Subject: Remote-control robot for preschool children

Hello,

We have made drive units and housings for toy brands for years. Now we want a toy of our own: a friendly remote-control robot for children from three, 60,000 a year. We have a toolroom and hand-assembly benches, so a tool we pay for once worries us less than extra bought parts or minutes on the bench. The set should leave our works for 9 euros, without cells and tooling.

Two buttons make it go forwards and backwards; it need not steer. There must be no cord to the robot, and it should obey from 5 m away, wherever the child points the remote. On hard floors we want 0.15 to 0.3 m/s. Face and chest should light up, the upper body should move as it drives, and the arms should stay where a child sets them.

For our shelf box the robot may be 190 mm tall and 190 mm across the arms in any position, on a base no more than 120 mm wide and 110 mm deep. With cells it should weigh 320 g at most. The remote must fit within 100 x 55 x 40 mm, aerial included, and its buttons must need less than 2 N.

The robot runs at 4.5 V from ordinary AA or AAA cells and takes no more than 2 W while driving. An adult changes the cells with a screwdriver.

Children will push it along by hand, hold it while it drives and carry it by one arm. None of that may break it, nor may a drop of 850 mm onto a hard floor. Fingers and hair must stay out of the works. It has to pass EN 71 and EN 62115, and the radio rules if it uses radio.

Please send us a proposal that we can tool up from.

Kind regards,
Product manager

## Design

**What a three-year-old does to it**

I size at the 320 g limit, a weight of 3.1 N.
- Drop: 0.32 kg x 9.81 x 0.85 m = 2.7 J.
- Carried by one arm and swung, at three times its weight: 9.4 N.
- Driving: rolling drag of a tenth of the weight plus a 5 degree ramp is about 0.6 N. At a 14 mm wheel radius that is 8 mN m.

**Decisions**

1. **Radio link.** Infrared needs aiming, which the brief rules out. I choose 27 MHz with a fixed-function encoder and decoder pair, which needs no software. The robot's aerial wire lies in six cleats inside the front rim of the pan, away from the tyres. The remote carries a loop.

2. **One motor for wheels and body.** A second motor at the waist would need its own driver and leads. Instead, three small gears take the sway from the axle: 40:48, then 12:20, so the body sways once in two wheel turns. The 9 euro aim and your own toolroom decide this.

3. **Everything heavy inside the skirt.** Cells in the torso would put 35 g on the swaying part and raise the weight. I stack upwards from the floor instead:
   - three AAA cells, their bay's roof at 16.6 mm;
   - the size 130 motor, lying lengthwise in its case, from 16.6 to 34.8 mm;
   - the receiver board at 36.6 mm.

   This fits a skirt 97 mm deep and 104 mm over its arches. Two 28 mm wheels at the rear and a roller 58 mm ahead carry the robot.

4. **Three gear stages.** The ratio is 24/8 x 36/10 x 40/10 = 43.2. Done in two stages, the second would need 144 teeth on a 10-tooth pinion, a wheel 72 mm across at module 0.5. At 6,000 rpm the axle turns at 139 rpm, which gives 0.20 m/s. The motor's 0.8 mN m x 43.2 x 0.6 efficiency gives 21 mN m, against the 8 needed plus about 1 for the sway (an estimated 15 mN m at the waist x 1.8 / 24.1, halved by the gears, is 0.6 before friction).

5. **A clutch for hands that push.** The output gear is loose on the axle. A spring presses it on six 45 degree ridges of a hub that is fixed to the axle. The spring, squeezed from 12 to 8.3 mm, gives about 3.8 N at a mean radius of 3.8 mm, so the wedge alone holds 14 mN m. Friction of about 0.25 on ridges, teeth and collar should bring the slip to about 35 mN m, above the running torque and below the motor's stall at about 50. Both slip and stall figures are estimates to be tested. If the grease brings friction down to 0.15, the clutch may slip near 23 mN m, which is still above the 9 needed to drive.

6. **A waist that gives way.** A crank pin with 1.8 mm throw works in a fork 24.1 mm below the waist pin. By the crank alone the body leans asin(1.8/24.1) = 4.3 degrees each way, and the crown of the head moves 8 mm; play and the fork's give raise the lean to about 6 to 7 degrees in running. The fork's tines are springs of about 1.25 N/mm (estimate). At worst, with the body forced to 8 degrees, the pin bends a tine by about 5 mm, which takes some 6.5 N. The torso ends in a ball that is round about the sway axis, so its 0.6 mm gap to the skirt stays constant.

7. **Stiff arms that turn.** Soft arms would spring back and not stay set. Each arm is a rigid elbow, bent 32 degrees, that turns at the shoulder under a 12 N spring. That exceeds the 9.4 N of a swung robot. Friction gives 12 N x 0.2 x 7 mm = 17 mN m, while the arm's own weight needs about 2.

8. **Seams that do the fastening.** Head and torso split into front and rear halves. The seams trap the neck, the ear rims and the shoulder trims, so these need no screws. Trim, collar and elbow are the same on both sides; only the mittens are handed.

9. **Lights.** Three LEDs behind reflector funnels light the eyes and mouth, and one lights the chest window. A pair of wires runs from the receiver past a plug at the waist to the chest, and on through the neck to the eyes.

10. **Remote.** Two AA cells lie lengthwise in its back. Each button presses a 1.6 N tactile switch. End contacts and cell springs are the same as in the robot, which saves a stamping tool and a second spring.

11. **Feet for the drop.** Four skids and a stud end 1.4 mm above the floor and the gear case at 1.85 mm. In a flat drop tyres and roller land first; as they give, the pan meets the floor before the case does.

**Making it at 60,000 a year**

- Injection moulding makes 39 different pieces. Each draws in one direction where it can; the skirt and elbow need slides.
- ABS for shells, gear case, wheels and buttons, with main outer shells about 2 mm thick.
- Clear blue polycarbonate for visor lens and chest window.
- Acetal runs against nylon in every gear mesh and in the clutch, so like never rubs on like there.
- TPE tyres, stretched over a bead on the wheels.
- Axle, second shaft and waist pin: cold-headed C10C steel, nickel plated. They run in greased plain holes, which saves bearings.
- Contacts: stamped phosphor bronze, nickel plated. Springs: coiled spring steel.
- Four circuit boards in FR4, etched and fitted with their parts.
- Bought: motor, switches, plugs, ISO 2338 pins, cells, small hardware such as washers and clips, and one size of tapping screw, 2.6 x 8, in 33 places. Each door has its own necked screw.

**Assembly and service**

1. Press the clutch hub on the axle, slide on output gear and spring, and press on the take-off gear.
2. Lay pins, gears, axle, crank, roller and motor in the right case half, grease, and close with the left half. Press on the wheels.
3. Fit contacts, power switch, gear case and receiver to the pan. Solder the leads and press the aerial into its cleats.
4. Glue the lights' socket on the tower and screw the skirt on from below.
5. Build the arms. Fit the waist pin's nut, the window and its light in the torso front, lay in the arms, and close the torso with the rocker inside.
6. Plug in the lights with the torso held 30 mm high, lower it, and screw the waist pin into its nut from behind.
7. Fit visor, lights and ears in the head's front, plug in the lights, and close the head round the neck.
8. Solder the remote with its halves side by side, tune it and close it.
9. Put in the cells, hook in the doors and screw them down.

For service, the waist pin frees the torso. Each door's screw is kept in its door by a clip, so it cannot be lost.

**Check against the brief**

- Two buttons, no cord: met.
- Range of 5 m and radio rules: to be tested.
- Speed: 0.20 m/s by calculation on good cells; to be tested on worn ones.
- Lights and moving body: met.
- Arms stay set: met by calculation.
- Robot size: met. It is 172 mm tall, about 165 mm across the arms at their widest (limit 190 mm for both), on a base of 104 x 97 mm (limit 120 x 110 mm).
- Mass: estimated at 260 g; to be weighed.
- Remote: met, about 89 x 50 x 36 mm over the loop, within 100 x 55 x 40 mm.
- Button force: 1.6 N nominal; to be tested at the switch's upper tolerance.
- Supply of 4.5 V from AAA cells, changed with a screwdriver: met.
- Power: about 0.4 A x 4.5 V = 1.8 W driving; to be tested. With the clutch slipping it takes about 2.7 W for as long as it is held, which is over your 2 W. This stays open: I have to ask you whether the limit covers a held robot. If it does, a softer clutch spring or a current limit must bring the figure down.
- Pushing and holding: to be tested, because the slip torque depends on greased friction.
- Carrying by an arm: 12 N against 9.4 N along the shoulder; to be tested sideways.
- Drop, EN 71 and EN 62115: to be tested.
- Fingers and hair: the gears are cased and the waist gap is 0.6 mm, but the pan is open round the wheels, with 0.9 mm at their sides; to be tested with the probes. Hair passes that gap, and 5.8 mm of bare driven hub behind it would wind it up. So each axle bearing of the gear case runs on as a fixed collar, 0.2 mm clear round the hub and ending 0.4 mm short of the wheel's web, and that web closes the wheel's outer face. Both are to be tried with a tress of hair before I release them for tooling.
- Volume: suits moulding and stamping.
- Cost: not costed, so the 9 euros aren't shown; mouldings, bought parts and bench minutes have to be priced before release. One motor, plain bearings, shared contacts and unhanded arm pieces serve it. The 35 screws work against it on the bench.

Trade-offs I accept: 1.4 mm of floor clearance keeps it off rugs, the crank's gear mesh is only 1.1 mm deep, and the cells have to be lifted out with a fingernail.

design.py (build123d, millimetres) builds the pieces and their assembly, and ends with product, the parts list, where each made piece names the folder of its shop programs. Its other words: bodies: what moves as one, the first standing still; joins: how the copies of a body hold; joints: a tree, each at 0 in the pose drawn; loops: pins that close a linkage; couples: gears, screws, belts and cables; rolls: how it runs on the floor; cables: drawn only; order: each copy with the way it comes from, and how far; show: about six seconds of the product at work; along: threaded on before the wire is fixed; beside: lies by the product; in_place: wound, tied or threaded where it sits; yearly: how many are made in a year; spec: the ratings, loads, sizes and flows of such a product; drives: what moves each axis. Part 1 of 3:

FILE: design.py
"""A remote-control toy robot. It faces -y; its left side is +x.

Half shells are built with the seam on z = 0 and z pointing out of it, x across and y up."""

import functools
import math

from build123d import *


# Mouldings and screws
WALL = 2.0  # outer shells
DRAFT = 1.0
FINE_DRAFT = 0.6  # ribs, bosses and bores
NOTCH_DRAFT = 3  # notches in a seam, where steel shuts on steel
PLAY = 0.15  # between a moulding and its seat
BOND = 0.05  # cement line
KNURL_GRIP = 0.03  # interference of a knurled pin in ABS
LIP_FROM, LIP_THICK, LIP_HIGH = 1.0, 0.9, 1.3  # the lip of a seam, from the outer face
SCREW_D, SCREW_LONG, SCREW_PITCH, SCREW_HEAD_D, SCREW_HEAD_H = 2.6, 8, 1.17, 4.9, 2.2  # tapping screws
SUNK_SCREW_LONG, SCREW_NECK_D, SCREW_NECK_LONG = 10, 1.9, 2.05  # door screws have a plain neck under the head
KEEPER_D, KEEPER_T = 4.5, 0.5  # DIN 6799 1.9 on that neck keeps the screw in its door
PILOT_D, PILOT_DRAFT, CLEAR_D, BOSS_D = 2.15, 0.7, 2.9, 5.2
WELL_D, WELL_TUBE_D, WELL_FLOOR = 5.4, 7.8, 1.6
BOARD_T = 1.2

# Base pan
PAN_Z, PAN_TOP, PAN_R, PAN_TAPER, PAN_EDGE, PAN_FLOOR = 3, 10, 47.6, 0.7, 1.5, 1.6
PAN_EAR_X, PAN_EAR_R = 26.2, 24  # it widens under the wheel arches
SKIRT_SCREWS = [(32, -22), (-32, -22), (33.5, 19), (-33.5, 19)]
SKIRT_SEAT_Z, SOCKET_DEEP = 25, 1.2
CASE_LUGS, CASE_SEAT_Z, PAN_RIB = [(16, -14), (16.7, 26.5)], 24.6, 1.6
SKIDS, SKID_LONG, SKID_Z, STUD_AT, STUD_D = [(11.5, -38), (16.7, 19)], 10, 1.4, (0, 8), 5  # in a drop they meet the floor before the gear case does
AERIAL_R, AERIAL_Z, AERIAL_CLEATS, CLEAT_T = 44.3, 7.3, range(-25, -156, -26), 1.5  # the aerial's way inside the front rim, far from the tyres
RECEIVER_POSTS, RECEIVER_Z = [(21, -21), (-21, -21)], 36.6
SWITCH_AT, SWITCH_SEAT_Z, SWITCH_SLOT = (-37, -2), 12, (5, 9.5)

# Skirt: (radius, z) of the dome, of its raised hem, of the room inside and of the raised apron
SKIRT_DOME = [(46.9, 10), (46.5, 17), (45.3, 25), (42.7, 33.5), (38.5, 41.5), (33.6, 47.6), (28, 52), (21.8, 54.8), (14, 56)]
SKIRT_HEM = [(48.5, 10), (47.6, 16), (46.8, 22), (45.5, 28)]
SKIRT_ROOM = [(45.5, 10), (44.6, 17), (43.1, 25), (40.5, 33), (36.6, 40.5), (32, 46.2), (26.8, 50.3), (21.1, 52.8), (14, 54)]
SKIRT_APRON = [(41.4, 35), (38.3, 42.5), (33.8, 49), (28, 53.8), (21.8, 56.3), (14, 57.2)]
APRON_PLAN = [(21.5, -9), (14, -42)]
HEM_TOP, PANEL_TOP, PANEL_HALF_LOW, PANEL_HALF_TOP = 15.8, 27, 17.2, 10  # the hem rises to a panel in front
ARCH_X, ARCH_Z, ARCH_RADII = 36, 17, (16, 23, 18)  # wheel arches
ARCH_ROOM = [(9, 13.1, 19.2), (15, 12.9, 19), (21, 12.4, 18.2), (26, 10.9, 16), (30, 8, 12), (32, 4.5, 7)]  # z and two radii
WAIST_GAP, APRON_RELIEF = 0.6, [(54.4, 21.1, 16.7), (58.4, 25.9, 20.3)]  # the apron's edge is eased for the sway: z and two radii

# Cell bays: count, diameter and length of IEC LR03 and IEC LR6 cells, and the radius of the bay's roof
AAA, AA = (3, 10.5, 44.3, 4), (2, 14.5, 50.3, 6.5)
BAY_Y, BAY_WALL, DOOR_T, DOOR_SLIDE, DOOR_EAR = -14.5, 1.3, 1.5, 1.6, 4.0
DOOR_SWING, SWING_CLEAR_D = 8, 3.8  # a door swings on its tabs: its screw lifts it as it is undone, and then the tabs slide out
DOOR_TAB_Y, DOOR_TAB_W, DOOR_TAB_T, DOOR_CUP_H = 9, 5, 1.1, 3.9
CONTACT_W, CONTACT_T, CONTACT_TAG, CONTACT_TAG_W, CONTACT_BARB, CONTACT_LIP = 8, 0.3, 11.5, 3.2, 0.14, 0.9
DIMPLE_D, DIMPLE_H = 2, 0.6  # reaches the shortest IEC plus pip past the slot's lips, but not a reversed cell
CELL_SPRING_D, CELL_SPRING_WIRE, CELL_SPRING_FITTED, CELL_SPRING_FREE = 5.4, 0.5, 3.2, 5.8

# Gear train, module 0.5, and 0.6 at the crank; places are (y, z)
MODULE, CRANK_MODULE, PRESSURE_ANGLE, SHIFT, TOOTH_PLAY = 0.5, 0.6, 20, 0.2, 0.06
PINION_Z, CROWN_Z, SMALL_Z, SECOND_Z, OUTPUT_Z = 8, 24, 10, 36, 40
TAKE_OFF_Z, SWAY_WHEEL_Z, SWAY_PINION_Z, CRANK_Z = 40, 48, 12, 20
CROWN_TOOTH = [(-0.2, 0.23, 0.5), (0.9, 0.14, 0.7)]  # past the pitch radius: half width of tip and root
CRANK_TOOTH = [(-0.25, 0.28, 0.52), (0.1, 0.27, 0.72), (0.9, 0.14, 0.92)]
CROWN_TIP, CROWN_ROOT, CRANK_TIP, CRANK_ROOT, CROWN_WEB, CROWN_RIM = 0.25, 0.65, 0.45, 0.8, 1.4, 1.1
WHEEL_D, TYRE_T, TYRE_STRETCH, WHEEL_W, TRACK, TREADS = 28, 2, 0.6, 7, 48, 24
WHEEL_HUB_D, WHEEL_FACE_T = 4.7, 1.6  # the hub turns inside a collar of the gear case, which keeps hair off it
AXLE_AT, AXLE_D, AXLE_END_D, AXLE_LONG, AXLE_GRIP = (20, WHEEL_D / 2), 3, 2.5, 53, 0.08
AXLE_COLLAR_D, AXLE_COLLAR_HALF, AXLE_BEARING_D, AXLE_BEARING_END, AXLE_LAND = 4, 3.6, 7, 19.7, 3.5  # both hubs are pressed up to the collar
FIRST_AT, SWAY_GEAR_Y = (0, 25.7), 18
PIN_D, PIN_LONG, PIN_SEAT, PIN_END_ROOM, PIN_GRIP = 2, 28, 2.9, 0.3, 0.05  # the seats take the longest ISO 2338 pin
SHAFT_COLLAR_D, SHAFT_COLLAR_T = 3, 1  # the second gear is pressed up to it
RUN_PLAY, STEEL_PLAY, SEAT_PLAY = 0.2, 0.1, 0.04  # plastic running in plastic, and on steel; a pin in its seat
GEAR_W, HUB_D, HUB_END = 2, 5, 11.75
FIRST_END, SECOND_X, SECOND_START, SWAY_X, SWAY_END = 9.8, 7.3, -0.7, -10.3, -4.2  # along x
CLUTCH_D, CLUTCH_T, CLUTCH_RIDGES, RIDGE_HIGH, RIDGE_FROM = 10, 1.6, 6, 0.6, 2.8
CLUTCH_SPRING_D, CLUTCH_SPRING_WIRE, CLUTCH_SPRING_FREE, SPRING_HUB, SPRING_HUB_D = 7.4, 0.6, 12, 2.5, 6
ROLLER_D, ROLLER_W, ROLLER_Y, ROLLER_PIN_LONG, CHEEK_T = 9, 8, -38, 14, 3
MOTOR_Y, MOTOR_RPM, PINION_LONG = -11.7, 6000, 4.6
MOTOR_D, MOTOR_FLATS, MOTOR_LONG, MOTOR_CAP, MOTOR_TABS = 20.1, 15.1, 25, 5, 3  # size 130
MOTOR_SHAFT_D, MOTOR_SHAFT_LONG, MOTOR_BOSS_D, MOTOR_BOSS_H, MOTOR_TAIL_D, MOTOR_TAIL_H = 2, 9, 6.1, 1.6, 10, 2

# Gear case and waist
CASE_WALL, CASE_ROOM, GEAR_ROOM, CASE_SCREW_DEEP, CASE_FLOOR, SPIGOT_D, SPIGOT_H = 1.4, 12, 0.35, 9.4, 2.2, 4.8, 0.8
CASE_SCREWS = [(ROLLER_Y, 13.6), (35.6, 24), (-0.6, 51)]
TOWER_Y, TOWER_TOP, TOWER_ROOM, TOWER_FOOT, TOWER_BEARING, TOWER_PAD, CASE_RIB = -7.5, 64.5, 7.5, 33, 3.4, 1.2, 1.2
LUG_W, LUG_T, LUG_END, LUG_GUSSET = 9, 2, 19.6, 5.5
WAIST_Z, WAIST_PIN_D, WAIST_SHANK, WAIST_THREAD, WAIST_FLOAT = 60, 3.5, 24.3, 4, 0.2
NUT_D, NUT_PITCH, NUT_FLATS, NUT_T, NUT_GRIP, NUT_SUNK = 2.5, 0.45, 5, 2, 0.06, 0.2  # ISO 4032 M2.5, on the waist pin
WAIST_HEAD_D, WAIST_HEAD_H, WAIST_WELL_D, WAIST_DRIVE, WAIST_DRIVE_DEEP = 6, 1.6, 7, (3, 0.7), 1.2
THROW, CRANK_PIN_D, FORK_PLAY, JOURNAL_D, CRANK_FLOAT = 1.8, 2.5, 0.05, 7, 0.05
PLATE_Y, PLATE_T, PLATE_LEDGE, PLATE_GRIP, PLATE_WING = 8.7, 1.8, 47.6, 1.6, 5.8  # the crank's bearing plate, and how far its slots reach over its edges
BEAD_H, BEAD_CRUSH = 0.28, 0.04  # crush beads on its back press it on the slots' front ribs; they are drawn as crushed
ROCKER_Y, ROCKER_T, ROCKER_HALF, ROCKER_EYE_D, ROCKER_GRIP, ROCKER_SCREW_Z, ROCKER_FLOOR = 4.8, 3.6, 5.1, 11.6, 0.06, 74, 2.4
TINE_ROOT, TINE_ROOT_W, TINE_TIP_W, TINE_PAST = 6.5, 2.9, 1.35, 1.8  # the rocker's tines: where they start over the waist pin, their widths, and their reach past the crank pin
WAIST_PLUG_Y, WAIST_PLUG_SIZE, WAIST_PLUG_PITCH = 1, (3.6, 9, 5.6), 1.25  # the lights' plug, on the tower's side above the skirt

# Torso: z, half width, half depth
TORSO_ROWS = [(55, 18.2, 13.4), (59.5, 24.3, 18.7), (66, 29.3, 23), (73, 32.6, 25.7), (80, 34.4, 27), (87, 35.1, 27),
              (94, 34.5, 25), (100.5, 32.3, 21.2), (106.5, 28, 15.6), (112, 21.6, 8.8)]
BALL_R, BALL_DEEP, BALL_CUT = 22, 17.3, 52.3  # the waist ball in the skirt
FLANK_AT, FLANK_LEAN = (28.7, 80), 15  # the flat flanks that carry the arms
NECK_Z, SADDLE = 105.8, [(8.5, 0), (17, 2.3), (27, 6)]  # the seat of the head: half width, and height over the neck
NECK_HALF, NECK_DEEP, NECK_FLANGE, NECK_FLANGE_T = 6, 5, 2, 1.6
WINDOW_TOP, WINDOW_LOW, WINDOW_CORNER, WINDOW_BOW, WINDOW_SEAT, WINDOW_WALL = (16.9, 108), (14.2, 93.2), 3, 1.6, 10.6, 1.4
WINDOW_GATE_Z, GATE_SLOT_W, GATE_SLOT_PAST = 95.6, 2.4, 0.7  # a slot in the seat clears the scar of the window's gate
TORSO_SCREWS = [(10, 73, 12), (-10, 73, 12), (23, 98, 0), (-23, 98, 0)]  # x, z and where well and boss meet
CHEST_POSTS, CHEST_BOARD_AT, CHEST_LED_Z, LED_HOLE_D = [(9, 88), (-9, 88)], 6.2, 98.5, 4.6
FOOT_W, FOOT_LUG_W, FOOT_LUG_OUT, FOOT_LUG_T = 13.4, 8, 2.6, 2.4  # keyed foot of trims and ear rims

# Shoulders and arms
TRIM_RADII, TRIM_TOP_RADII, TRIM_EDGE, TRIM_T = (18.7, 13.9), (16.6, 12.4), 0.8, 1.7
SHOULDER_UP, COLLAR_D, COLLAR_T = 3.8, 22, 2.4
ELBOW_D, ELBOW_BEND, ELBOW_RADIUS, ELBOW_RIBS, RIB_DEEP = 19.6, 32, 16, 4, 1.1
STEM_D, STEM_FILLET = 9.5, 0.6
WRIST_W, WRIST_CORNER, WRIST_FLANGE_D, WRIST_FLANGE_T, WRIST_TWIST = 14.6, 2.5, 23, 1.6, 45
ELBOW_CORES = [(5.8, -6.9, 1.4, 3.4, 3, 25), (4.2, 4, 5.7, 0.8, 8.6, -16)]  # half width, low, high, corner, floor and mouth
ARM_SPRING_D, ARM_SPRING_WIRE, ARM_SPRING_FITTED, ARM_SPRING_FREE = 11.8, 0.9, 6, 12
WASHER_D, WASHER_HOLE, WASHER_T = 12.7, 3.8, 0.8  # fender washer No. 6 x 1/2 inch
LEFT_RAISED, RIGHT_RAISED = 162, 59  # where the arms are set
CUFF_D, CUFF_LONG, CUFF_EDGE, MITTEN_WALL = 29.6, 7, 3, 1.8
# Mitten: along it, middle, half width, height of the back, depth of the palm
MITTEN_ROWS = [(2.5, 0, 13.1, 13.1, 13.1), (7.3, 0.5, 13.4, 13.6, 12.6), (12, 2, 13.4, 14, 10.6), (16.5, 3.7, 13.2, 14.3, 8.4),
               (21, 4.6, 13.1, 14.3, 7.1), (25.3, 4.7, 13.1, 14.1, 6.7)]
MITTEN_LONG, MITTEN_FULL, CURL_FROM, CURL = 39.3, 2.3, 18, 4
THUMB_AT, THUMB_LONG, THUMB_WIDE, THUMB_THICK, THUMB_SPLAY, THUMB_BLEND = (15.8, -9.6), 12.4, 9.6, (9.8, 7.8), 0.42, 3
MITTEN_PEGS, PEG_D, PEG_LONG = [(13, -8), (17, 9)], 2.4, 3

# Head, about its centre
HEAD_Z, HEAD_HALF, HEAD_R, EAR_X = 137, 37, 34.8, 33.3
# Visor outlines: half width, brow, radius of the notch, lower corners, chin
VISOR_OUT, VISOR_IN, NOTCH_Z = (25.4, 11.8, 7.3, -18.6, -26.6), (21.8, 6.9, 11.7, -17.2, -23.7), 12.4
VISOR_BACK, FRAME_PROUD, FLANGE_HALF, VISOR_FLANGE, FLANGE_T, LENS_SUNK, LENS_T = 15, 0.5, 15, 1.5, 1.3, 0.8, 1.8
FRAME_LANDS, LENS_LANDS = [(20, 4, 16, 19.4), (14.4, -28, -10, 16.4)], [(14.4, -26, -10, 17.8)]  # from x, between two heights, at a depth
EAR_RIM_D, EAR_RIM_TOP_D, EAR_RIM_T, EAR_CAP_D, EAR_CAP_H, EAR_CAP_SUNK, EAR_CAP_WALL = 30, 26.4, 1.5, 24.4, 5.2, 0.4, 1.4
HEAD_SCREWS, WELL_MOUTH = [(0, 26, 10), (28.6, -15.5, 0), (-28.6, -15.5, 0)], 4
LIGHTS = [(12.7, -5.8, 4.2, 6.4), (-12.7, -5.8, 4.2, 6.4), (0, -13.3, 6.6, 4)]  # eyes and mouth: place and radii
REFLECTOR_AT, REFLECTOR_T, REFLECTOR_FRONT, REFLECTOR_PLATE = 14, 1.6, 23.5, (19.5, -19.5, 21.5, 9)
REFLECTOR_SCREWS, EYE_POSTS, EYE_BOARD_AT = [(10, 17.6), (-10, 17.6)], [(6.5, 5), (-6.5, 5)], 10.6

# Remote: where it stands, and its contours as (height over the seam, radius of the head, half width of the grip, foot)
REMOTE_AT, REMOTE_TURN, REMOTE_LEAN = (114, -17.5), -24, 9.5
REMOTE_HEAD_Y, REMOTE_BLEND, REMOTE_CORNER = 48.4, 24, 11
REMOTE_FRONT = [(0, 24.8, 19.2, 0), (3.3, 24.4, 18.9, 0.3), (6.4, 23.3, 18, 1.2), (9.2, 21.6, 16.3, 2.7), (11.4, 19.6, 13.7, 4.7), (12.7, 17.9, 10.7, 6.6), (13.3, 16.6, 7.8, 8.3)]
REMOTE_ROOM = [(0, 23, 17.4, 1.8), (3, 22.7, 17.1, 2.1), (5.7, 21.7, 16.4, 2.8), (8.2, 20.3, 14.9, 4), (10, 18.6, 12.8, 5.7), (11, 17.2, 10.2, 7.3), (11.5, 16.2, 7.6, 8.6)]
REMOTE_BACK, REMOTE_EDGE, REMOTE_BAY_Y = 11, 2.5, 36.3
RING_Y, RING_TOP, RING_OUT, RING_IN, DISH_Z = 50, 15.2, 17, 14.7, 13.2
DISH = [(RING_IN, 14.4), (11.5, 13.8), (8, 13.7), (7, DISH_Z)]  # the bowl between the buttons: radius and height
LABEL_Y, LABEL_RADII, LABEL_DEEP = 15.8, (12.4, 5.6), 0.4  # the sunk oval panel
BUTTON_R, BUTTON_HALF, BUTTON_TIP, BUTTON_TOP, BUTTON_WALL, BUTTON_Y = 14.2, 11.3, 1.9, 16.2, 1.2, 9
NUB_D, NUB_H, AERIAL_D, AERIAL_BACK, AERIAL_TOP, AERIAL_BEHIND = 7, 1, 2.2, (4.6, 68.5), 87.5, 18.4
FERRULE_D, FERRULE_LONG = 3.2, 2  # crimped on both ends of the loop, inside
REMOTE_SCREWS = [(19.6, 47, 0), (-19.6, 47, 0)]
TRANSMITTER_AT, TRANSMITTER_PEGS, BOARD_PEG_D = 7.2, [(12.3, 50), (-12.3, 50), (0, 25)], 2
TACT_W, TACT_BODY, TACT_H, TACT_BUTTON_D, TACT_TRAVEL, TACT_SPAN, TACT_PITCH = 6, 3.5, 4.3, 3.5, 0.25, 9, 4.5

# Boards (x from, x to, y from, y to, corner) and their plugs, JST PH 2.0
RECEIVER_PLAN, RECEIVER_WING, RECEIVER_R = (-30, 30, -33.5, -9.5), (15, 30, -20, 1), 36
RECEIVER_PLUGS, RECEIVER_LIGHTS, RECEIVER_AERIAL = {"cells": (-19, -13.3), "motor": (0, -20)}, (12, -13.3), (27, -2)
CHEST_PLAN, CHEST_LEADS = (-13, 13, 83.5, 101.5, 2), {"supply": (8, 97), "eyes": (-8, 97)}
TIE_Z, TIE_HALF, TIE_W, TIE_T, TIE_HEAD = 86.5, 3, 2.5, 1, (5, 4.7, 3.6)  # the tie that grips the lights' leads, through two holes
EYE_PLAN, EYE_PLUG = (-17.5, 17.5, -17.5, 9.5, 5), (0, -4)
TRANSMITTER_LEADS = {"plus": (-11.6, 44.6), "minus": (11.6, 44.6), "aerial": (7.2, 59.6)}
WIRE_D, WIRE_BEND, LEAD_PITCH = 1.0, 3.3, 3.6  # 28 AWG, bent to 3.3 diameters
AERIAL_WIRE_D = 1.2  # the receiver's aerial, 28 AWG UL 1007, whose thicker insulation the cleats squeeze
SERVICE_LOOP = [(18.6, 9.6, 65), (19.6, -11, 66), (18, -11, 79), (14, -2, 79.6)]  # slack inside the torso, which is held 30 higher to plug it
CELL_LOOP = [(12.8, 63.2, 6.6), (15, 57.5, 5), (14.8, 12, 6), (6, 12, 8.8), (6, 18.8, 8.8), (13.2, 18.8, 6.4), (13.2, 39, 6.2)]  # slack in the remote, whose halves lie side by side to be soldered
AERIAL_LOOP = [(2.6, 66.6, 9), (-12, 66, 2), (-12, 66, -6), (12, 66, -6), (12, 66, 2), (6, 65.9, 0)]
TRANSMITTER_PLAN = (-14.8, 14.8, 21, 62.8, 12.3, 40)  # the last two: half width and end of its narrow part
PLUG_SIZE, PLUG_PITCH, PLUG_PIN, PLUG_TAIL, PLUG_HOLE = (5.9, 4.5, 8), 2, 0.5, 3.4, 0.75
SWITCH_BODY, SWITCH_EARS, SWITCH_HOLES, SWITCH_LEVER, SWITCH_TRAVEL, SWITCH_EAR_T, SWITCH_TAG = (6.5, 12, 6), 24, 18.4, (3, 10), 3.5, 0.5, 3.5

# Worked out from the sizes above
CASE_HALF = CASE_ROOM + CASE_WALL
TRIM_ON = TRIM_T + BOND
ELBOW_ON = TRIM_ON + COLLAR_T
FOOT_LONG = WALL + 2 * PLAY + FOOT_LUG_T
STEM_LONG = ELBOW_ON + FOOT_LONG + ARM_SPRING_FITTED
MOTOR_RATIO = CROWN_Z / PINION_Z * SECOND_Z / SMALL_Z * OUTPUT_Z / SMALL_Z


def centres(teeth, mate):
    """Of a spur stage. Under load the bearings' play opens it by 0.15 at most, which leaves a contact ratio over 1.1."""
    return MODULE * (teeth + mate) / 2


def bearing(a, b):
    """Direction from a to b, in degrees."""
    return math.degrees(math.atan2(b[1] - a[1], b[0] - a[0]))


def polar(radius, angle, about=(0, 0)):
    return about[0] + radius * math.cos(math.radians(angle)), about[1] + radius * math.sin(math.radians(angle))


def meeting(a, reach_a, b, reach_b):
    """The point at these distances from a and from b, left of the line from a to b."""
    span = math.dist(a, b)
    return polar(reach_a, bearing(a, b) + math.degrees(math.acos((reach_a**2 + span**2 - reach_b**2) / (2 * reach_a * span))), a)


def meshed(at, teeth, phase, mate_at, mate_teeth):
    """The angle of a tooth of the mate, when one of this gear stands at phase."""
    way = bearing(at, mate_at)
    return way + 180 + (180 + (way - phase) * teeth) / mate_teeth


SECOND_AT = meeting(FIRST_AT, centres(SMALL_Z, SECOND_Z), AXLE_AT, centres(SMALL_Z, OUTPUT_Z))
SWAY_AT = SWAY_GEAR_Y, AXLE_AT[1] + math.sqrt(centres(TAKE_OFF_Z, SWAY_WHEEL_Z) ** 2 - (AXLE_AT[0] - SWAY_GEAR_Y) ** 2)
CRANK_FACE_Y = SWAY_GEAR_Y - CRANK_MODULE * SWAY_PINION_Z / 2 - CRANK_ROOT
CRANK_BACK_Y = CRANK_FACE_Y - CROWN_WEB
SLOT_BACK_Y = PLATE_Y + PLATE_T + BEAD_H - BEAD_CRUSH
TOWER_BACK_Y = SLOT_BACK_Y + 0.07 + CASE_WALL
WAIST_BOSS_Y = TOWER_BACK_Y + TOWER_PAD + WAIST_FLOAT
WAIST_SHOULDER_Y = TOWER_Y - WAIST_FLOAT - NUT_SUNK
WAIST_WELL_Y = WAIST_SHOULDER_Y + WAIST_SHANK - WAIST_FLOAT
PINION_OUT = MOTOR_SHAFT_LONG - PINION_LONG  # pressed flush, on a flat anvil


# ---------------------------------------------------------------- features that many pieces share


def drawn(outline, z0, z1, draft=DRAFT):
    """The outline, standing from z0 to z1 and narrowing toward z1 by the draft."""
    with BuildPart() as prism:
        extrude(outline, abs(z1 - z0), dir=(0, 0, 1), taper=draft)
    solid = prism.part.solid()
    return (solid if z1 > z0 else solid.mirror(Plane.XY)).moved(Pos(0, 0, z0))


def oblong(x0, x1, y0, y1, corner=0):
    with BuildSketch() as outline:
        with Locations(((x0 + x1) / 2, (y0 + y1) / 2)):
            Rectangle(abs(x1 - x0), abs(y1 - y0))
        if corner:
            fillet(outline.vertices(), corner)
    return outline.sketch


def polygon(points):
    face = Face(Wire.make_polygon([(*p, 0) for p in points]))
    return face if face.normal_at().Z > 0 else Face(Wire.make_polygon([(*p, 0) for p in points[::-1]]))


def hexagon(flats):
    return polygon([polar(flats / math.sqrt(3), angle) for angle in range(0, 360, 60)])


def both_sides(points):
    """An outline from the points of its +x side."""
    return polygon([*points, *((-x, y) for x, y in points[::-1])])


def slab(x0, x1, y0, y1, z0, z1, draft=0.0, corner=0):
    return drawn(oblong(x0, x1, y0, y1, corner), z0, z1, draft)


def post(at, d, z0, z1, draft=0.0):
    """A round post of diameter d at z0, narrowing toward z1 by the draft."""
    plane, high = Plane((*at, z0), x_dir=(1, 0, 0), z_dir=(0, 0, z1 - z0)), abs(z1 - z0)
    if not draft:
        return Solid.make_cylinder(d / 2, high, plane)
    return Solid.make_cone(d / 2, d / 2 - high * math.tan(math.radians(draft)), high, plane)


def turned(points, smooth=False):
    """A solid about z from its outer profile (radius, z); smooth: one curve through the points."""
    with BuildPart() as solid:
        with BuildSketch(Plane.XZ):
            with BuildLine():
                (Spline if smooth else Polyline)(*points)
                Polyline(points[-1], (0, points[-1][1]), (0, points[0][1]), points[0])
            make_face()
        revolve(axis=Axis.Z)
    return solid.part.solid().rotate(Axis.Z, 90)


def spheroid(along, across, cut=0.98):
    """A spheroid about x, without its poles, and its seam at -z."""
    with BuildPart() as solid:
        with BuildSketch(Plane.XZ):
            Ellipse(along, across)
            Rectangle(2 * along * cut, 2 * across, align=(Align.CENTER, Align.MAX), mode=Mode.INTERSECT)
        revolve(axis=Axis.X)
    return solid.part.solid()


def hoop(x, middle, half, mid, high, full=2.0):
    """A closed section across x about (middle, mid); full: 2 for an ellipse, more for a squarer one."""
    turns = [2 * math.pi * k / 24 for k in range(24)]
    reach = [(abs(math.sin(t)) ** full + abs(math.cos(t)) ** full) ** (-1 / full) for t in turns]
    points = [Vector(x, middle + half * r * math.sin(t), mid - high * r * math.cos(t)) for t, r in zip(turns, reach)]
    return Wire([Edge.make_spline(points, periodic=True, parameters=list(range(25)))])


def above(z=0.0):
    return Solid.make_box(400, 400, 200, Plane((-200, -200, z)))


def seam(half, longest=15):
    """The outline of a half shell's seam, in lines and arcs."""
    runs = []
    for edge in half.faces().filter_by(Plane.XY).sort_by(Axis.Z)[0].outer_wire().order_edges():
        if edge.geom_type == GeomType.LINE or edge.length < WALL:
            runs.append(Edge.make_line(edge @ 0, edge @ 1))
        else:
            arcs = math.ceil(edge.length / longest)
            runs += [Edge.make_three_point_arc(*(edge @ ((k + part) / arcs) for part in (0, 0.5, 1))) for k in range(arcs)]
    return Wire(runs)


def seam_band(outline, start, end, z0, z1):
    """The strip of a half shell's seam that lies from start to end inside its outline."""
    rim = Face(outline)
    with BuildPart() as band:
        with BuildSketch():
            add(rim)
            offset(amount=-start)
            add(Face(rim.outer_wire().offset_2d(-end)), mode=Mode.SUBTRACT)
        extrude(amount=z1 - z0)
    return band.part.moved(Pos(0, 0, z0))


def lip(outline):
    return seam_band(outline, LIP_FROM, LIP_FROM + LIP_THICK, -LIP_HIGH, 0)


def rebate(outline):
    return seam_band(outline, LIP_FROM - 0.08, WALL + 0.3, -1, LIP_HIGH + PLAY)


def pilot(at, z0, z1):
    """The hole in which a screw cuts its thread, from its mouth at z0."""
    return post(at, PILOT_D, z0, z1, PILOT_DRAFT)


def boss(at, z0, z1=40):
    """A screw boss that ends at z0 and grows toward the wall at z1."""
    return post(at, BOSS_D, z0, z1, -FINE_DRAFT).cut(pilot(at, z0, z1))


def keeper_seat(at, z0, way=1):
    """The recess under a door for its screw's retaining washer."""
    return post(at, KEEPER_D + 0.8, z0, z0 + way * (KEEPER_T + 0.15))


def well_tube(at, z0, z1=40):
    return post(at, WELL_TUBE_D, z0, z1, -FINE_DRAFT)


def well(at, z0, z1=40, floor=WELL_FLOOR):
    """The hole in a well's tube: room for the screw's head, and its hole through the floor at z0."""
    seat = z0 + math.copysign(floor, z1 - z0)
    return post(at, WELL_D, seat, z1, -FINE_DRAFT).fuse(post(at, CLEAR_D, z0, z1))


# ---------------------------------------------------------------- cell bays: x along the cells, z inward from the door's outer face


class Bay:
    """Sizes and features of a bay for cells side by side; the first cell's plus points to -x."""

    def __init__(self, cells, d, length, corner):
        self.cells, self.d, self.cell_long, self.corner = cells, d, length, corner
        self.pitch = d + 0.1
        self.half = cells * self.pitch / 2 + 0.05
        self.end = (length + CELL_SPRING_FITTED + DIMPLE_H) / 2 + CONTACT_T
        self.axis = DOOR_T + PLAY + d / 2
        self.roof = self.axis + d / 2 + PLAY
        self.top = self.roof + BAY_WALL
        self.door_end, self.door_half = self.end + BAY_WALL + 0.5, self.half + 0.8
        self.screw = (self.door_end + DOOR_EAR / 2, 0)
        self.rows = [(k - (cells - 1) / 2) * self.pitch for k in range(cells)]
        self.tags = [(-1, self.rows[0]), (1 if cells % 2 else -1, self.rows[-1])]
        self.bridges = [(-1 if k % 2 else 1, self.rows[k] + self.pitch / 2) for k in range(cells - 1)]

    def trough(self, end, half, top, corner):
        lean = top * math.tan(math.radians(FINE_DRAFT))
        with BuildPart() as trough:
            add(slab(-end - lean, end + lean, -half - lean, half + lean, 0, top, FINE_DRAFT))
            fillet(trough.edges().group_by(Axis.Z)[-1].filter_by(Axis.X), corner)
        return trough.part

    def housing(self, wall=BAY_WALL):
        return self.trough(self.end + wall, self.half + wall, self.roof + wall, self.corner + wall)

    def door_plan(self, grow=0.0, slide=0.0, ear=DOOR_EAR):
        with BuildSketch() as plan:
            add(oblong(-self.door_end - grow, self.door_end + grow + slide, -self.door_half - grow, self.door_half + grow, 2.5 + grow))
            add(oblong(0, self.screw[0] + ear + grow + slide, -ear - grow, ear + grow, ear + grow - 0.1))
        return plan.sketch

    def room(self, ear):
        """Room for the cells, the slots of the contacts, and the door's recess with its tab windows."""
        face = self.end - CONTACT_T - 0.1 - CONTACT_LIP
        with BuildPart() as room:
            add(self.trough(face - 0.1, self.half, self.roof, self.corner))
            for (side, y), wide in [*((t, CONTACT_W) for t in self.tags), *((b, CONTACT_W + self.pitch) for b in self.bridges)]:
                top, half = self.axis + CONTACT_W / 2, wide / 2 + 0.04
                add(slab(side * (self.end - CONTACT_T - 0.05), side * self.end, y - half, y + half, top, 0, -FINE_DRAFT))
                add(slab(side * (face - 1), side * (self.end - CONTACT_T), y - half + 0.8, y + half - 0.8, top, 0, -FINE_DRAFT))
            for side, y in self.tags:
                add(slab(side * (face - 1), side * self.end, y - CONTACT_TAG_W / 2 - 0.2, y + CONTACT_TAG_W / 2 + 0.2, self.top + 0.1, self.axis + CONTACT_W / 2, -FINE_DRAFT))
            add(drawn(self.door_plan(PLAY, DOOR_SLIDE, ear), 0, DOOR_T, 0))
            for y in (-DOOR_TAB_Y, DOOR_TAB_Y):
                half, high = DOOR_TAB_W / 2 + 2 * PLAY, PAN_FLOOR + DOOR_TAB_T + 0.4
                add(slab(-self.door_end - 2, -face + 1, y - half, y + half, PAN_FLOOR, high))
                add(slab(-self.door_end, -face + 1, y - half, y + half, 0, high))
        return room.part

    def curb(self, ear):
        """The thick rim behind the door's recess."""
        return drawn(self.door_plan(BAY_WALL, DOOR_SLIDE, ear), 0.5, 2 * DOOR_T, 0)

    def door(self, ear):
        with BuildPart() as door:
            add(drawn(self.door_plan(ear=ear), 0, DOOR_T, 0))
            for y in (-DOOR_TAB_Y, DOOR_TAB_Y):
                y0, y1, low = y - DOOR_TAB_W / 2, y + DOOR_TAB_W / 2, PAN_FLOOR + 0.1
                add(slab(-self.door_end, -self.door_end + 1.5, y0, y1, DOOR_T, low + DOOR_TAB_T))
                add(slab(-self.door_end - DOOR_SLIDE + 0.2, -self.door_end, y0, y1, low, low + DOOR_TAB_T))
            for k in range(3):  # thumb grip
                add(slab(self.end - 6 - 2.5 * k, self.end - 5 - 2.5 * k, -5, 5, 0, 0.3), mode=Mode.SUBTRACT)
            add(post(self.screw, CLEAR_D, 0, DOOR_T), mode=Mode.SUBTRACT)
        return door.part

    def facing(self, side, y, inset=0.0):
        """The place on the end wall at a cell's axis: z points into the bay, y toward its roof."""
        return Plane((side * (self.end - inset), y, self.axis), x_dir=(0, -side, 0), z_dir=(-side, 0, 0)).location

    def springs(self):
        return [self.facing(-1 if k % 2 else 1, y, CONTACT_T) for k, y in enumerate(self.rows)]

    def cell_places(self):
        return [place * Pos(0, 0, CELL_SPRING_FITTED) for place in self.springs()]


ROBOT_BAY, REMOTE_BAY = Bay(*AAA), Bay(*AA)
REMOTE_EAR = 3.2
IN_PAN = Pos(0, BAY_Y, PAN_Z)
IN_REMOTE_REAR = Plane((0, REMOTE_BAY_Y, REMOTE_BACK), x_dir=(0, -1, 0), z_dir=(0, 0, -1)).location
REMOTE_DOOR_SCREW = (0, REMOTE_BAY_Y - REMOTE_BAY.screw[0])


# ---------------------------------------------------------------- base


def pan_body(inset=0.0, floor=0.0):
    with BuildPart() as body:
        for x, radius in ((0, PAN_R), (PAN_EAR_X, PAN_EAR_R), (-PAN_EAR_X, PAN_EAR_R)):
            with BuildPart(mode=Mode.PRIVATE) as dish:
                with Locations((x, 0, PAN_Z + floor)):
                    Cone(radius - inset - PAN_TAPER, radius - inset, PAN_TOP - PAN_Z - floor, align=(Align.CENTER, Align.CENTER, Align.MIN), rotation=(0, 0, 180 * (x > 0)))
                fillet(dish.edges().filter_by(GeomType.CIRCLE).sort_by(Axis.Z)[0], max(PAN_EDGE - inset, 0.5))
            add(dish.part)
    return body.part


def pan_openings():
    """Plans of the openings for wheels, gear case, roller and switch."""
    y, (switch_x, switch_y), (wide, long) = AXLE_AT[0], SWITCH_AT, SWITCH_SLOT
    wheels = [oblong(side * (TRACK - WHEEL_W - 1.8) / 2, side * (TRACK + WHEEL_W + 1.8) / 2, y - 11.6, y + 11.6, 1) for side in (1, -1)]
    return [*wheels, oblong(-CASE_HALF - 0.4, CASE_HALF + 0.4, y - 8.2, y + 8.2, 0.5),
            oblong(-ROLLER_PIN_LONG / 2 - 2, ROLLER_PIN_LONG / 2 + 2, ROLLER_Y - ROLLER_D / 2 - 0.6, ROLLER_Y + ROLLER_D / 2 + 0.5, 1),
            oblong(switch_x - wide / 2, switch_x + wide / 2, switch_y - long / 2, switch_y + long / 2, 1)]


CASE_POSTS = [(side * x, y) for x, y in CASE_LUGS for side in (1, -1)]
SWITCH_SCREWS = [(SWITCH_AT[0], SWITCH_AT[1] + side * SWITCH_HOLES / 2) for side in (1, -1)]
PAN_DOOR_SCREW = (ROBOT_BAY.screw[0] + 2, BAY_Y)


def post_ribs(at):
    """They carry a post on the bay's roof out to the bay's walls."""
    bay, (x, y), half = ROBOT_BAY, at, PAN_RIB / 2
    top, foot, reach = CASE_SEAT_Z - 1, PAN_Z + bay.axis, bay.half + BAY_WALL - 0.2
    with BuildPart() as ribs:
        add(slab(x - half, x + half, BAY_Y - reach, BAY_Y + reach, foot, top, FINE_DRAFT))
        add(slab(x, math.copysign(bay.end + BAY_WALL - 0.2, x), y - half, y + half, foot, top, FINE_DRAFT))
        add(Pos(x, y) * turned([(reach + 1, foot), (reach + 1, PAN_Z + bay.top + 1), (BOSS_D, top)]), mode=Mode.INTERSECT)
    return ribs.part


def skid(x, y):
    with BuildPart() as runner:
        with BuildSketch(Plane.YZ.offset(x)):
            with BuildLine():
                ThreePointArc((y - SKID_LONG / 2, PAN_Z), (y, SKID_Z), (y + SKID_LONG / 2, PAN_Z))
                Line((y - SKID_LONG / 2, PAN_Z), (y + SKID_LONG / 2, PAN_Z))
            make_face()
        extrude(amount=PAN_RIB / 2, both=True)
    return runner.part


def cleat(angle):
    """A rib on the rim, with a slot into which the aerial is pressed."""
    with BuildPart() as rib:
        add(slab(AERIAL_R - WIRE_D / 2 - CLEAT_T, PAN_R - 1.2, -CLEAT_T / 2, CLEAT_T / 2, PAN_TOP - 0.2, PAN_Z + PAN_FLOOR, -FINE_DRAFT))
        add(slab(AERIAL_R - WIRE_D / 2, AERIAL_R + WIRE_D / 2, -CLEAT_T, CLEAT_T, AERIAL_Z - WIRE_D, PAN_TOP, -FINE_DRAFT), mode=Mode.SUBTRACT)
    return rib.part.rotate(Axis.Z, angle)


def make_base_pan():
    bay, floor = ROBOT_BAY, PAN_Z + PAN_FLOOR
    (x, y), cup_top = PAN_DOOR_SCREW, PAN_Z + DOOR_CUP_H
    with BuildPart() as pan:
        add(pan_body())
        add(pan_body(PAN_FLOOR + 0.2, PAN_FLOOR), mode=Mode.SUBTRACT)
        add([IN_PAN * bay.housing(), IN_PAN * bay.curb(DOOR_EAR + 2)])
        # Pocket and boss for the door's screw
        add(slab(x - DOOR_EAR - 1.5, x + DOOR_EAR + DOOR_SLIDE + 1.5, y - DOOR_EAR - 1.5, y + DOOR_EAR + 1.5, floor, cup_top + PAN_FLOOR, DRAFT, DOOR_EAR))
        add(post(PAN_DOOR_SCREW, BOSS_D, cup_top + SCREW_LONG, cup_top + 1, -DRAFT))
        # Wells under the skirt's bosses, and the posts of gear case, receiver and switch
        for at in SKIRT_SCREWS:
            add(well_tube(at, SKIRT_SEAT_Z + SOCKET_DEEP, floor))
            add([well(at, SKIRT_SEAT_Z, PAN_Z), post(at, BOSS_D + 0.3, SKIRT_SEAT_Z, SKIRT_SEAT_Z + SOCKET_DEEP)], mode=Mode.SUBTRACT)
        for at in CASE_POSTS[:2]:
            add([post(at, BOSS_D, CASE_SEAT_Z, PAN_Z + bay.top - 0.2, -FINE_DRAFT), post_ribs(at)])
            add(pilot(at, CASE_SEAT_Z, PAN_Z + bay.top), mode=Mode.SUBTRACT)
        for at in CASE_POSTS[2:]:  # each rear post stands on a rib from the bay to the rim
            add(slab(at[0] - PAN_RIB / 2, at[0] + PAN_RIB / 2, BAY_Y + bay.half + 0.5, PAN_R, PAN_TOP - 0.2, floor, -FINE_DRAFT) & pan_body(PAN_FLOOR / 2))
            add(post(at, BOSS_D, CASE_SEAT_Z, floor, -FINE_DRAFT))
            add([pilot(at, CASE_SEAT_Z, CASE_SEAT_Z - SCREW_LONG), post(at, CLEAR_D - 0.4, CASE_SEAT_Z - SCREW_LONG, PAN_Z, -FINE_DRAFT)], mode=Mode.SUBTRACT)
        for at in RECEIVER_POSTS:
            add(post(at, BOSS_D + 0.4, RECEIVER_Z, PAN_Z + bay.top - 0.8, -FINE_DRAFT))
            add([pilot(at, RECEIVER_Z, RECEIVER_Z - SCREW_LONG), post(at, CLEAR_D, RECEIVER_Z - SCREW_LONG, PAN_Z + bay.axis, -FINE_DRAFT)], mode=Mode.SUBTRACT)
        add([post(at, BOSS_D, SWITCH_SEAT_Z, floor, -FINE_DRAFT) for at in SWITCH_SCREWS])
        add([pilot(at, SWITCH_SEAT_Z, SWITCH_SEAT_Z - SCREW_LONG) for at in SWITCH_SCREWS], mode=Mode.SUBTRACT)
        add([cleat(angle) for angle in AERIAL_CLEATS])
        add([skid(side * across, along) for across, along in SKIDS for side in (1, -1)])
        add(post(STUD_AT, STUD_D, PAN_Z, SKID_Z, 35))
        add(IN_PAN * bay.room(DOOR_EAR + 2), mode=Mode.SUBTRACT)
        add(slab(x - DOOR_EAR - PLAY, x + DOOR_EAR + DOOR_SLIDE + PLAY, y - DOOR_EAR - PLAY, y + DOOR_EAR + PLAY, PAN_Z + DOOR_T, cup_top, DRAFT, DOOR_EAR), mode=Mode.SUBTRACT)
        add([pilot(PAN_DOOR_SCREW, cup_top, cup_top + SCREW_LONG), keeper_seat(PAN_DOOR_SCREW, cup_top)], mode=Mode.SUBTRACT)
        add([drawn(plan, PAN_Z, PAN_Z + 2 * DOOR_T, 0) for plan in pan_openings()], mode=Mode.SUBTRACT)
    return pan.part


def make_base_door():
    at = (PAN_DOOR_SCREW[0], 0)
    with BuildPart() as door:
        add(ROBOT_BAY.door(DOOR_EAR + 2))
        add(post(at, 2 * DOOR_EAR, DOOR_T, DOOR_CUP_H))  # the screw's head lies sunk in a cup
        add(well(at, DOOR_CUP_H, 0, DOOR_T), mode=Mode.SUBTRACT)
    return door.part


def arch_room(side, grow=0.0):
    return Solid.make_loft([Wire([Edge.make_ellipse(b + grow, a + grow, Plane((side * ARCH_X, 0, z + grow * (z > ARCH_Z)), x_dir=(0, 1, 0)))]) for z, a, b in ARCH_ROOM])


def make_skirt():
    with BuildPart() as hem:
        with BuildSketch(Plane.XZ):
            add(both_sides([(PANEL_HALF_LOW, HEM_TOP), (PANEL_HALF_TOP, PANEL_TOP)]))
        extrude(amount=2 * PAN_R)
        add(post((0, 0), 3 * PAN_R, PAN_TOP - 1, HEM_TOP))
        add(turned(SKIRT_HEM, smooth=True), mode=Mode.INTERSECT)
    with BuildPart() as room:
        add(turned(SKIRT_ROOM, smooth=True))
        add([arch_room(1), arch_room(-1)])
        add([boss(at, SKIRT_SEAT_Z, WAIST_Z) for at in SKIRT_SCREWS], mode=Mode.SUBTRACT)
    with BuildPart() as relief:
        for z, *radii in APRON_RELIEF:
            with BuildSketch(Plane.XY.offset(z)):
                Ellipse(*radii)
        loft(ruled=True)
    wide, long, high = ARCH_RADII
    arch = spheroid(long, high).transform_geometry(Matrix([[1, 0, 0, 0], [0, 1, 0, 0], [0, 0, wide / high, 0]]))
    with BuildPart() as skirt:
        add(turned(SKIRT_DOME, smooth=True))
        add(hem.part)
        add((turned(SKIRT_APRON, smooth=True) & drawn(both_sides(APRON_PLAN), SKIRT_APRON[0][1], WAIST_Z, 3)) - relief.part)
        add([(Plane((side * ARCH_X, 0, ARCH_Z), x_dir=(0, 1, 0), z_dir=(side, 0, 0)) * arch) & above(PAN_TOP) for side in (1, -1)])
        add(room.part, mode=Mode.SUBTRACT)
        add(Plane.XZ * Pos(0, WAIST_Z) * waist_ball(WAIST_GAP), mode=Mode.SUBTRACT)
    return skirt.part


def contact_plan(wide, tag):
    """A cell contact: barbs on its edges bite into the slot; an end contact has a solder tag."""
    x, y = wide / 2, CONTACT_W / 2
    edge = [(x, -y), (x, -2), (x + CONTACT_BARB, -2), (x + CONTACT_BARB, -1), (x, 1), (x, y - 0.6), (x - 0.6, y)]
    return [*edge, (CONTACT_TAG_W / 2, y), (CONTACT_TAG_W / 2, CONTACT_TAG)] if tag else edge


TAG_HOLE = (0, CONTACT_TAG - 1.6), 1.0


def contact(plan, dimples):
    with BuildPart() as plate:
        extrude(both_sides(plan), CONTACT_T)
        for at in dimples:
            add(post(at, DIMPLE_D + 2 * DIMPLE_H, CONTACT_T, CONTACT_T + DIMPLE_H, 45))
            add(post(at, DIMPLE_D + 2 * DIMPLE_H, 0, DIMPLE_H, 45), mode=Mode.SUBTRACT)
    return plate.part


def bridge_plan(bay):
    return contact_plan(CONTACT_W + bay.pitch, False), [(side * bay.pitch / 2, 0) for side in (1, -1)]


def make_end_contact():
    with BuildPart() as plate:
        add(contact(contact_plan(CONTACT_W, True), [(0, 0)]))
        add(post(*TAG_HOLE, 0, CONTACT_T), mode=Mode.SUBTRACT)
    return plate.part


def make_base_bridge_contact():
    return contact(*bridge_plan(ROBOT_BAY))


def make_remote_bridge_contact():
    return contact(*bridge_plan(REMOTE_BAY))


def coil(outer, wire, fitted):
    with BuildPart() as spring:
        with BuildSketch():
            Circle(outer / 2)
            Circle(outer / 2 - wire, mode=Mode.SUBTRACT)
        extrude(amount=fitted)
    return spring.part


def make_cell_spring():
    return coil(CELL_SPRING_D, CELL_SPRING_WIRE, CELL_SPRING_FITTED)


# ---------------------------------------------------------------- gear train: z of a gear is x of the robot; a tooth points to +x


def tip_radius(teeth, module=MODULE):
    return module * (teeth / 2 + (0.9 + SHIFT if teeth < 17 else 1 - SHIFT))


def spur(teeth, module=MODULE):
    """Involute outline; pinions are shifted out and wheels in."""
    shift, angle = SHIFT if teeth < 17 else -SHIFT, math.radians(PRESSURE_ANGLE)
    pitch = module * teeth / 2
    base, root, tip = pitch * math.cos(angle), pitch - module * (1.25 - shift), tip_radius(teeth, module)
    thick = module * (math.pi / 2 + 2 * shift * math.tan(angle)) - TOOTH_PLAY

    def half(radius):
        roll = math.acos(base / max(radius, base))
        return math.degrees(thick / (2 * pitch) + math.tan(angle) - angle - math.tan(roll) + roll)

    start, edges = max(base, root), []
    flank = [start, (start + tip) / 2, tip]
    for k in range(teeth):
        at, step = 360 * k / teeth, 360 / teeth
        rise, fall = [polar(r, at - half(r)) for r in flank], [polar(r, at + half(r)) for r in flank[::-1]]
        gap = [polar(root, at + half(root)), polar(root, at + step - half(root))]
        edges += [Edge.make_three_point_arc(*rise), Edge.make_line(rise[-1], fall[0]), Edge.make_three_point_arc(*fall), Edge.make_line(*gap)]
        if root < base:
            edges += [Edge.make_line(fall[-1], gap[0]), Edge.make_line(gap[1], polar(base, at + step - half(base)))]
    face = Face(Wire(edges))
    return face if face.normal_at().Z > 0 else -face


def crown(teeth, module, sections, high):
    """A crown wheel whose teeth stand on z = 0 and point to -z; a gap lies at +x."""
    pitch = module * teeth / 2
    tooth = Solid.make_loft([Wire.make_polygon([(pitch + past, y, z) for y, z in ((-root, 0), (root, 0), (tip, -high), (-tip, -high))]) for past, tip, root in sections], ruled=True)
    with BuildPart() as wheel:
        add(post((0, 0), 2 * (pitch + CROWN_RIM), 0, CROWN_WEB))
        add([tooth.rotate(Axis.Z, 360 * (k + 0.5) / teeth) for k in range(teeth)])
    return wheel.part


def clutch_ridges(z, grow=0.0):
    """Vee ridges that stand on the face at z and point to -z."""
    high = RIDGE_HIGH + grow
    ridge = Solid.extrude(Face(Wire.make_polygon([(RIDGE_FROM - 4 * grow, y, z + h) for y, h in ((-high, 0), (high, 0), (0, -high))])), (CLUTCH_D / 2 - RIDGE_FROM - 0.2 + 8 * grow, 0, 0))
    return [ridge.rotate(Axis.Z, 360 * k / CLUTCH_RIDGES) for k in range(CLUTCH_RIDGES)]


def bore(d, z0, z1, lead=0.3):
    """A bore with a lead-in at both ends."""
    return turned([(d / 2 + lead, z0), (d / 2, z0 + lead), (d / 2, z1 - lead), (d / 2 + lead, z1)])


FIRST_FACE = MODULE * PINION_Z / 2 + CROWN_ROOT
FIRST_START = FIRST_FACE - 1
SECOND_END = SECOND_X + GEAR_W + 0.5
SWAY_START = SWAY_X - 0.5


def make_motor_pinion():
    with BuildPart() as pinion:
        extrude(spur(PINION_Z), PINION_LONG)
        add(bore(MOTOR_SHAFT_D - 0.04, 0, PINION_LONG, 0.1), mode=Mode.SUBTRACT)
    return pinion.part


def make_crown_gear():
    with BuildPart() as gear:
        add(Pos(0, 0, FIRST_FACE) * crown(CROWN_Z, MODULE, CROWN_TOOTH, CROWN_TIP + CROWN_ROOT))
        extrude(Pos(0, 0, FIRST_FACE + CROWN_WEB) * spur(SMALL_Z), FIRST_END - FIRST_FACE - CROWN_WEB)
        add(post((0, 0), HUB_D - 0.6, FIRST_START, FIRST_FACE))
        add(bore(PIN_D + STEEL_PLAY, FIRST_START, FIRST_END, 0.15), mode=Mode.SUBTRACT)
    return gear.part


def make_second_gear():
    with BuildPart() as gear:
        extrude(Pos(0, 0, SECOND_X) * spur(SECOND_Z), GEAR_W)
        extrude(Pos(0, 0, SECOND_START) * spur(SMALL_Z), SECOND_X - SECOND_START)
        add(post((0, 0), HUB_D, SECOND_X, SECOND_END))
        add(bore(PIN_D - PIN_GRIP, SECOND_START, SECOND_END, 0.15), mode=Mode.SUBTRACT)
    return gear.part


def make_output_gear():
    with BuildPart() as gear:
        extrude(spur(OUTPUT_Z), GEAR_W)
        add(post((0, 0), SPRING_HUB_D, 0, -SPRING_HUB))
        add(clutch_ridges(GEAR_W, 0.03), mode=Mode.SUBTRACT)
        add(bore(AXLE_COLLAR_D + STEEL_PLAY, -SPRING_HUB, GEAR_W, 0.2), mode=Mode.SUBTRACT)
    return gear.part

def make_clutch_hub():
    with BuildPart() as hub:
        add(post((0, 0), CLUTCH_D, GEAR_W, GEAR_W + CLUTCH_T))
        add(post((0, 0), HUB_D + 0.3, GEAR_W + CLUTCH_T, HUB_END, FINE_DRAFT))
        add(post((0, 0), SPRING_HUB_D + 1, GEAR_W + CLUTCH_T, SECOND_X - 2, 30))
        add(clutch_ridges(GEAR_W))
        add([bore(AXLE_D - AXLE_GRIP, AXLE_COLLAR_HALF, HUB_END, 0.2), post((0, 0), AXLE_COLLAR_D + RUN_PLAY, GEAR_W, AXLE_COLLAR_HALF)], mode=Mode.SUBTRACT)
    return hub.part


def make_take_off_gear():
    with BuildPart() as gear:
        extrude(Pos(0, 0, SWAY_X) * spur(TAKE_OFF_Z), GEAR_W)
        add([post((0, 0), SPRING_HUB_D, SWAY_X, -HUB_END), post((0, 0), SPRING_HUB_D, SWAY_X + GEAR_W, -AXLE_COLLAR_HALF, FINE_DRAFT)])
        add(bore(AXLE_D - AXLE_GRIP, -HUB_END, -AXLE_COLLAR_HALF, 0.2), mode=Mode.SUBTRACT)
    return gear.part


CLUTCH_SPRING_FITTED = -SWAY_X - GEAR_W


def make_clutch_spring():
    return coil(CLUTCH_SPRING_D, CLUTCH_SPRING_WIRE, CLUTCH_SPRING_FITTED)


def make_sway_gear():
    with BuildPart() as gear:
        extrude(Pos(0, 0, SWAY_X) * spur(SWAY_WHEEL_Z), GEAR_W)
        extrude(Pos(0, 0, SWAY_X + GEAR_W) * spur(SWAY_PINION_Z, CRANK_MODULE), SWAY_END - SWAY_X - GEAR_W)
        add(post((0, 0), HUB_D, SWAY_START, SWAY_X))
        add(bore(PIN_D + STEEL_PLAY, SWAY_START, SWAY_END, 0.15), mode=Mode.SUBTRACT)
    return gear.part


JOURNAL_END = CRANK_FACE_Y - PLATE_Y - 0.1
CRANK_END = CRANK_FACE_Y - ROCKER_Y + 0.1
CRANK_NOSE = SWAY_GEAR_Y - CRANK_FACE_Y - HUB_D / 2


def make_sway_crank():
    """Its z points forward. The nose at its back runs on the boss of the sway gear's pin, so the teeth can't bottom."""
    with BuildPart() as crank:
        add(crown(CRANK_Z, CRANK_MODULE, CRANK_TOOTH, CRANK_TIP + CRANK_ROOT))
        add(turned([(JOURNAL_D / 2, CROWN_WEB), (JOURNAL_D / 2, JOURNAL_END - 0.2), (JOURNAL_D / 2 - 0.2, JOURNAL_END)]))
        add(post((0, -THROW), CRANK_PIN_D, JOURNAL_END, CRANK_END))
        add(post((0, 0), JOURNAL_D + 0.2, 0, -CRANK_NOSE, 20))
        add(post((0, 0), JOURNAL_D - 3.2, -CRANK_NOSE, JOURNAL_END - 1.5, DRAFT), mode=Mode.SUBTRACT)
    return crank.part


PLATE_TOP = TOWER_TOP - CASE_WALL - 0.1


def make_crank_bearing():
    """Its z points forward from its front face, and its y up from the floor. Slots hold both its edges, and its wing at the crank's own height.

    A thrust ring backs the crown behind its teeth: the mesh, 1.1 deep, opens by 0.12, which leaves a contact ratio of 1.3. It also bears the waist pin, in an unsplit bore."""
    at, half, wing = (0, SWAY_AT[1]), TOWER_ROOM - 0.05, CASE_ROOM - 0.05
    ring, back = CRANK_MODULE * CRANK_Z / 2 + CROWN_RIM, PLATE_Y - CRANK_BACK_Y + CRANK_FLOAT
    beads = [*((side * (half - PLATE_GRIP / 2), z) for side in (1, -1) for z in (PLATE_LEDGE + 1.5, PLATE_TOP - 1.5)), (wing - PLATE_GRIP / 2, at[1])]
    with BuildPart() as plate:
        add(slab(-half, half, PLATE_LEDGE, PLATE_TOP, -PLATE_T, 0, corner=0.6))
        add(slab(PLATE_GRIP + 0.2 - half, half - PLATE_GRIP - 0.2, at[1], PLATE_LEDGE, -PLATE_T, 0))
        add(slab(0, wing, at[1] - PLATE_WING / 2, at[1] + PLATE_WING / 2, -PLATE_T, 0, corner=0.6))
        add(post(at, 2 * ring, 0, back, FINE_DRAFT))
        add(post(at, 2 * (ring - 1.2), back, -PLATE_T, DRAFT) - post(at, JOURNAL_D + 2.6, back, -PLATE_T, -DRAFT), mode=Mode.SUBTRACT)
        add([slab(x - PLATE_GRIP / 2 + 0.1, x + PLATE_GRIP / 2 - 0.1, z - 0.45, z + 0.45, -PLATE_T, -PLATE_T - BEAD_H, 45) for x, z in beads])
        add(Pos(*at) * bore(JOURNAL_D + RUN_PLAY, back, 0, 0.15), mode=Mode.SUBTRACT)
        add(Pos(0, WAIST_Z) * bore(WAIST_PIN_D + RUN_PLAY, -PLATE_T, 0, 0.2), mode=Mode.SUBTRACT)
    return plate.part


def make_rocker():
    """About the waist pin; its z points forward. Its eyes are pressed on the torso's screw tubes, and a screw clamps it on its seats.

    The tapered tines give way when the body is forced, until it meets the skirt at 8 degrees."""
    crank, (x, z, meet) = SWAY_AT[1] - WAIST_Z, TORSO_SCREWS[0]
    eye, tip, slot, gap = z - WAIST_Z, crank - THROW - TINE_PAST, (CRANK_PIN_D + FORK_PLAY) / 2, ROCKER_HALF - TINE_ROOT_W
    screw, tube = (0, ROCKER_SCREW_Z - WAIST_Z), WELL_TUBE_D + 2 * (meet + ROCKER_Y + ROCKER_T) * math.tan(math.radians(FINE_DRAFT))
    with BuildPart() as rocker:
        with BuildSketch() as plan:
            add(both_sides([(slot + TINE_TIP_W + 0.2, tip), (slot + TINE_TIP_W, tip + 1), (slot + TINE_TIP_W, crank), (ROCKER_HALF, TINE_ROOT), (x, eye - ROCKER_EYE_D / 2 + 1), (x, eye + 2)]))
            fillet([v for v in plan.vertices() if abs(v.Y - TINE_ROOT) < 0.01], 1.5)
            with Locations((x, eye), (-x, eye)):
                Circle(ROCKER_EYE_D / 2)
            with Locations(screw):
                Circle(WELL_TUBE_D / 2 + 0.2)
            add(both_sides([(slot + 0.55, tip), (slot, tip + 1), (slot, crank + THROW + 1), (gap, TINE_ROOT)]), mode=Mode.SUBTRACT)  # the fork, with a flared mouth
            with Locations((0, TINE_ROOT)):
                Circle(gap, mode=Mode.SUBTRACT)
        extrude(amount=ROCKER_T)
        for at in ((x, eye), (-x, eye)):
            add([post(at, tube - ROCKER_GRIP, 0, ROCKER_T, FINE_DRAFT), post(at, tube + 0.5, 0, 0.5, 45)], mode=Mode.SUBTRACT)
        add(well(screw, 0, ROCKER_T, ROCKER_FLOOR), mode=Mode.SUBTRACT)
    return rocker.part


# Headed pins: (radius, z) of their outsides
AXLE_HALF = [(AXLE_COLLAR_D / 2, AXLE_COLLAR_HALF), (AXLE_D / 2, AXLE_COLLAR_HALF), (AXLE_D / 2, AXLE_BEARING_END - 0.2), (AXLE_END_D / 2, AXLE_BEARING_END + 0.3),
             (AXLE_END_D / 2, AXLE_LONG / 2 - 0.25), (AXLE_END_D / 2 - 0.25, AXLE_LONG / 2)]
AXLE_PROFILE = [*((radius, -z) for radius, z in AXLE_HALF[::-1]), *AXLE_HALF]
SHAFT_PROFILE = [(PIN_D / 2 - 0.2, -PIN_LONG / 2), (PIN_D / 2, 0.2 - PIN_LONG / 2), (PIN_D / 2, SECOND_START - SHAFT_COLLAR_T), (SHAFT_COLLAR_D / 2, SECOND_START - SHAFT_COLLAR_T),
                 (SHAFT_COLLAR_D / 2, SECOND_START), (PIN_D / 2, SECOND_START), (PIN_D / 2, PIN_LONG / 2 - 0.2), (PIN_D / 2 - 0.2, PIN_LONG / 2)]
WAIST_PROFILE = [(NUT_D / 2 - 0.3, -WAIST_THREAD), (NUT_D / 2, 0.3 - WAIST_THREAD), (NUT_D / 2, 0), (WAIST_PIN_D / 2 - 0.1, 0), (WAIST_PIN_D / 2, 0.3),
                 (WAIST_PIN_D / 2, WAIST_SHANK), (WAIST_HEAD_D / 2, WAIST_SHANK), (WAIST_HEAD_D / 2, WAIST_SHANK + WAIST_HEAD_H)]
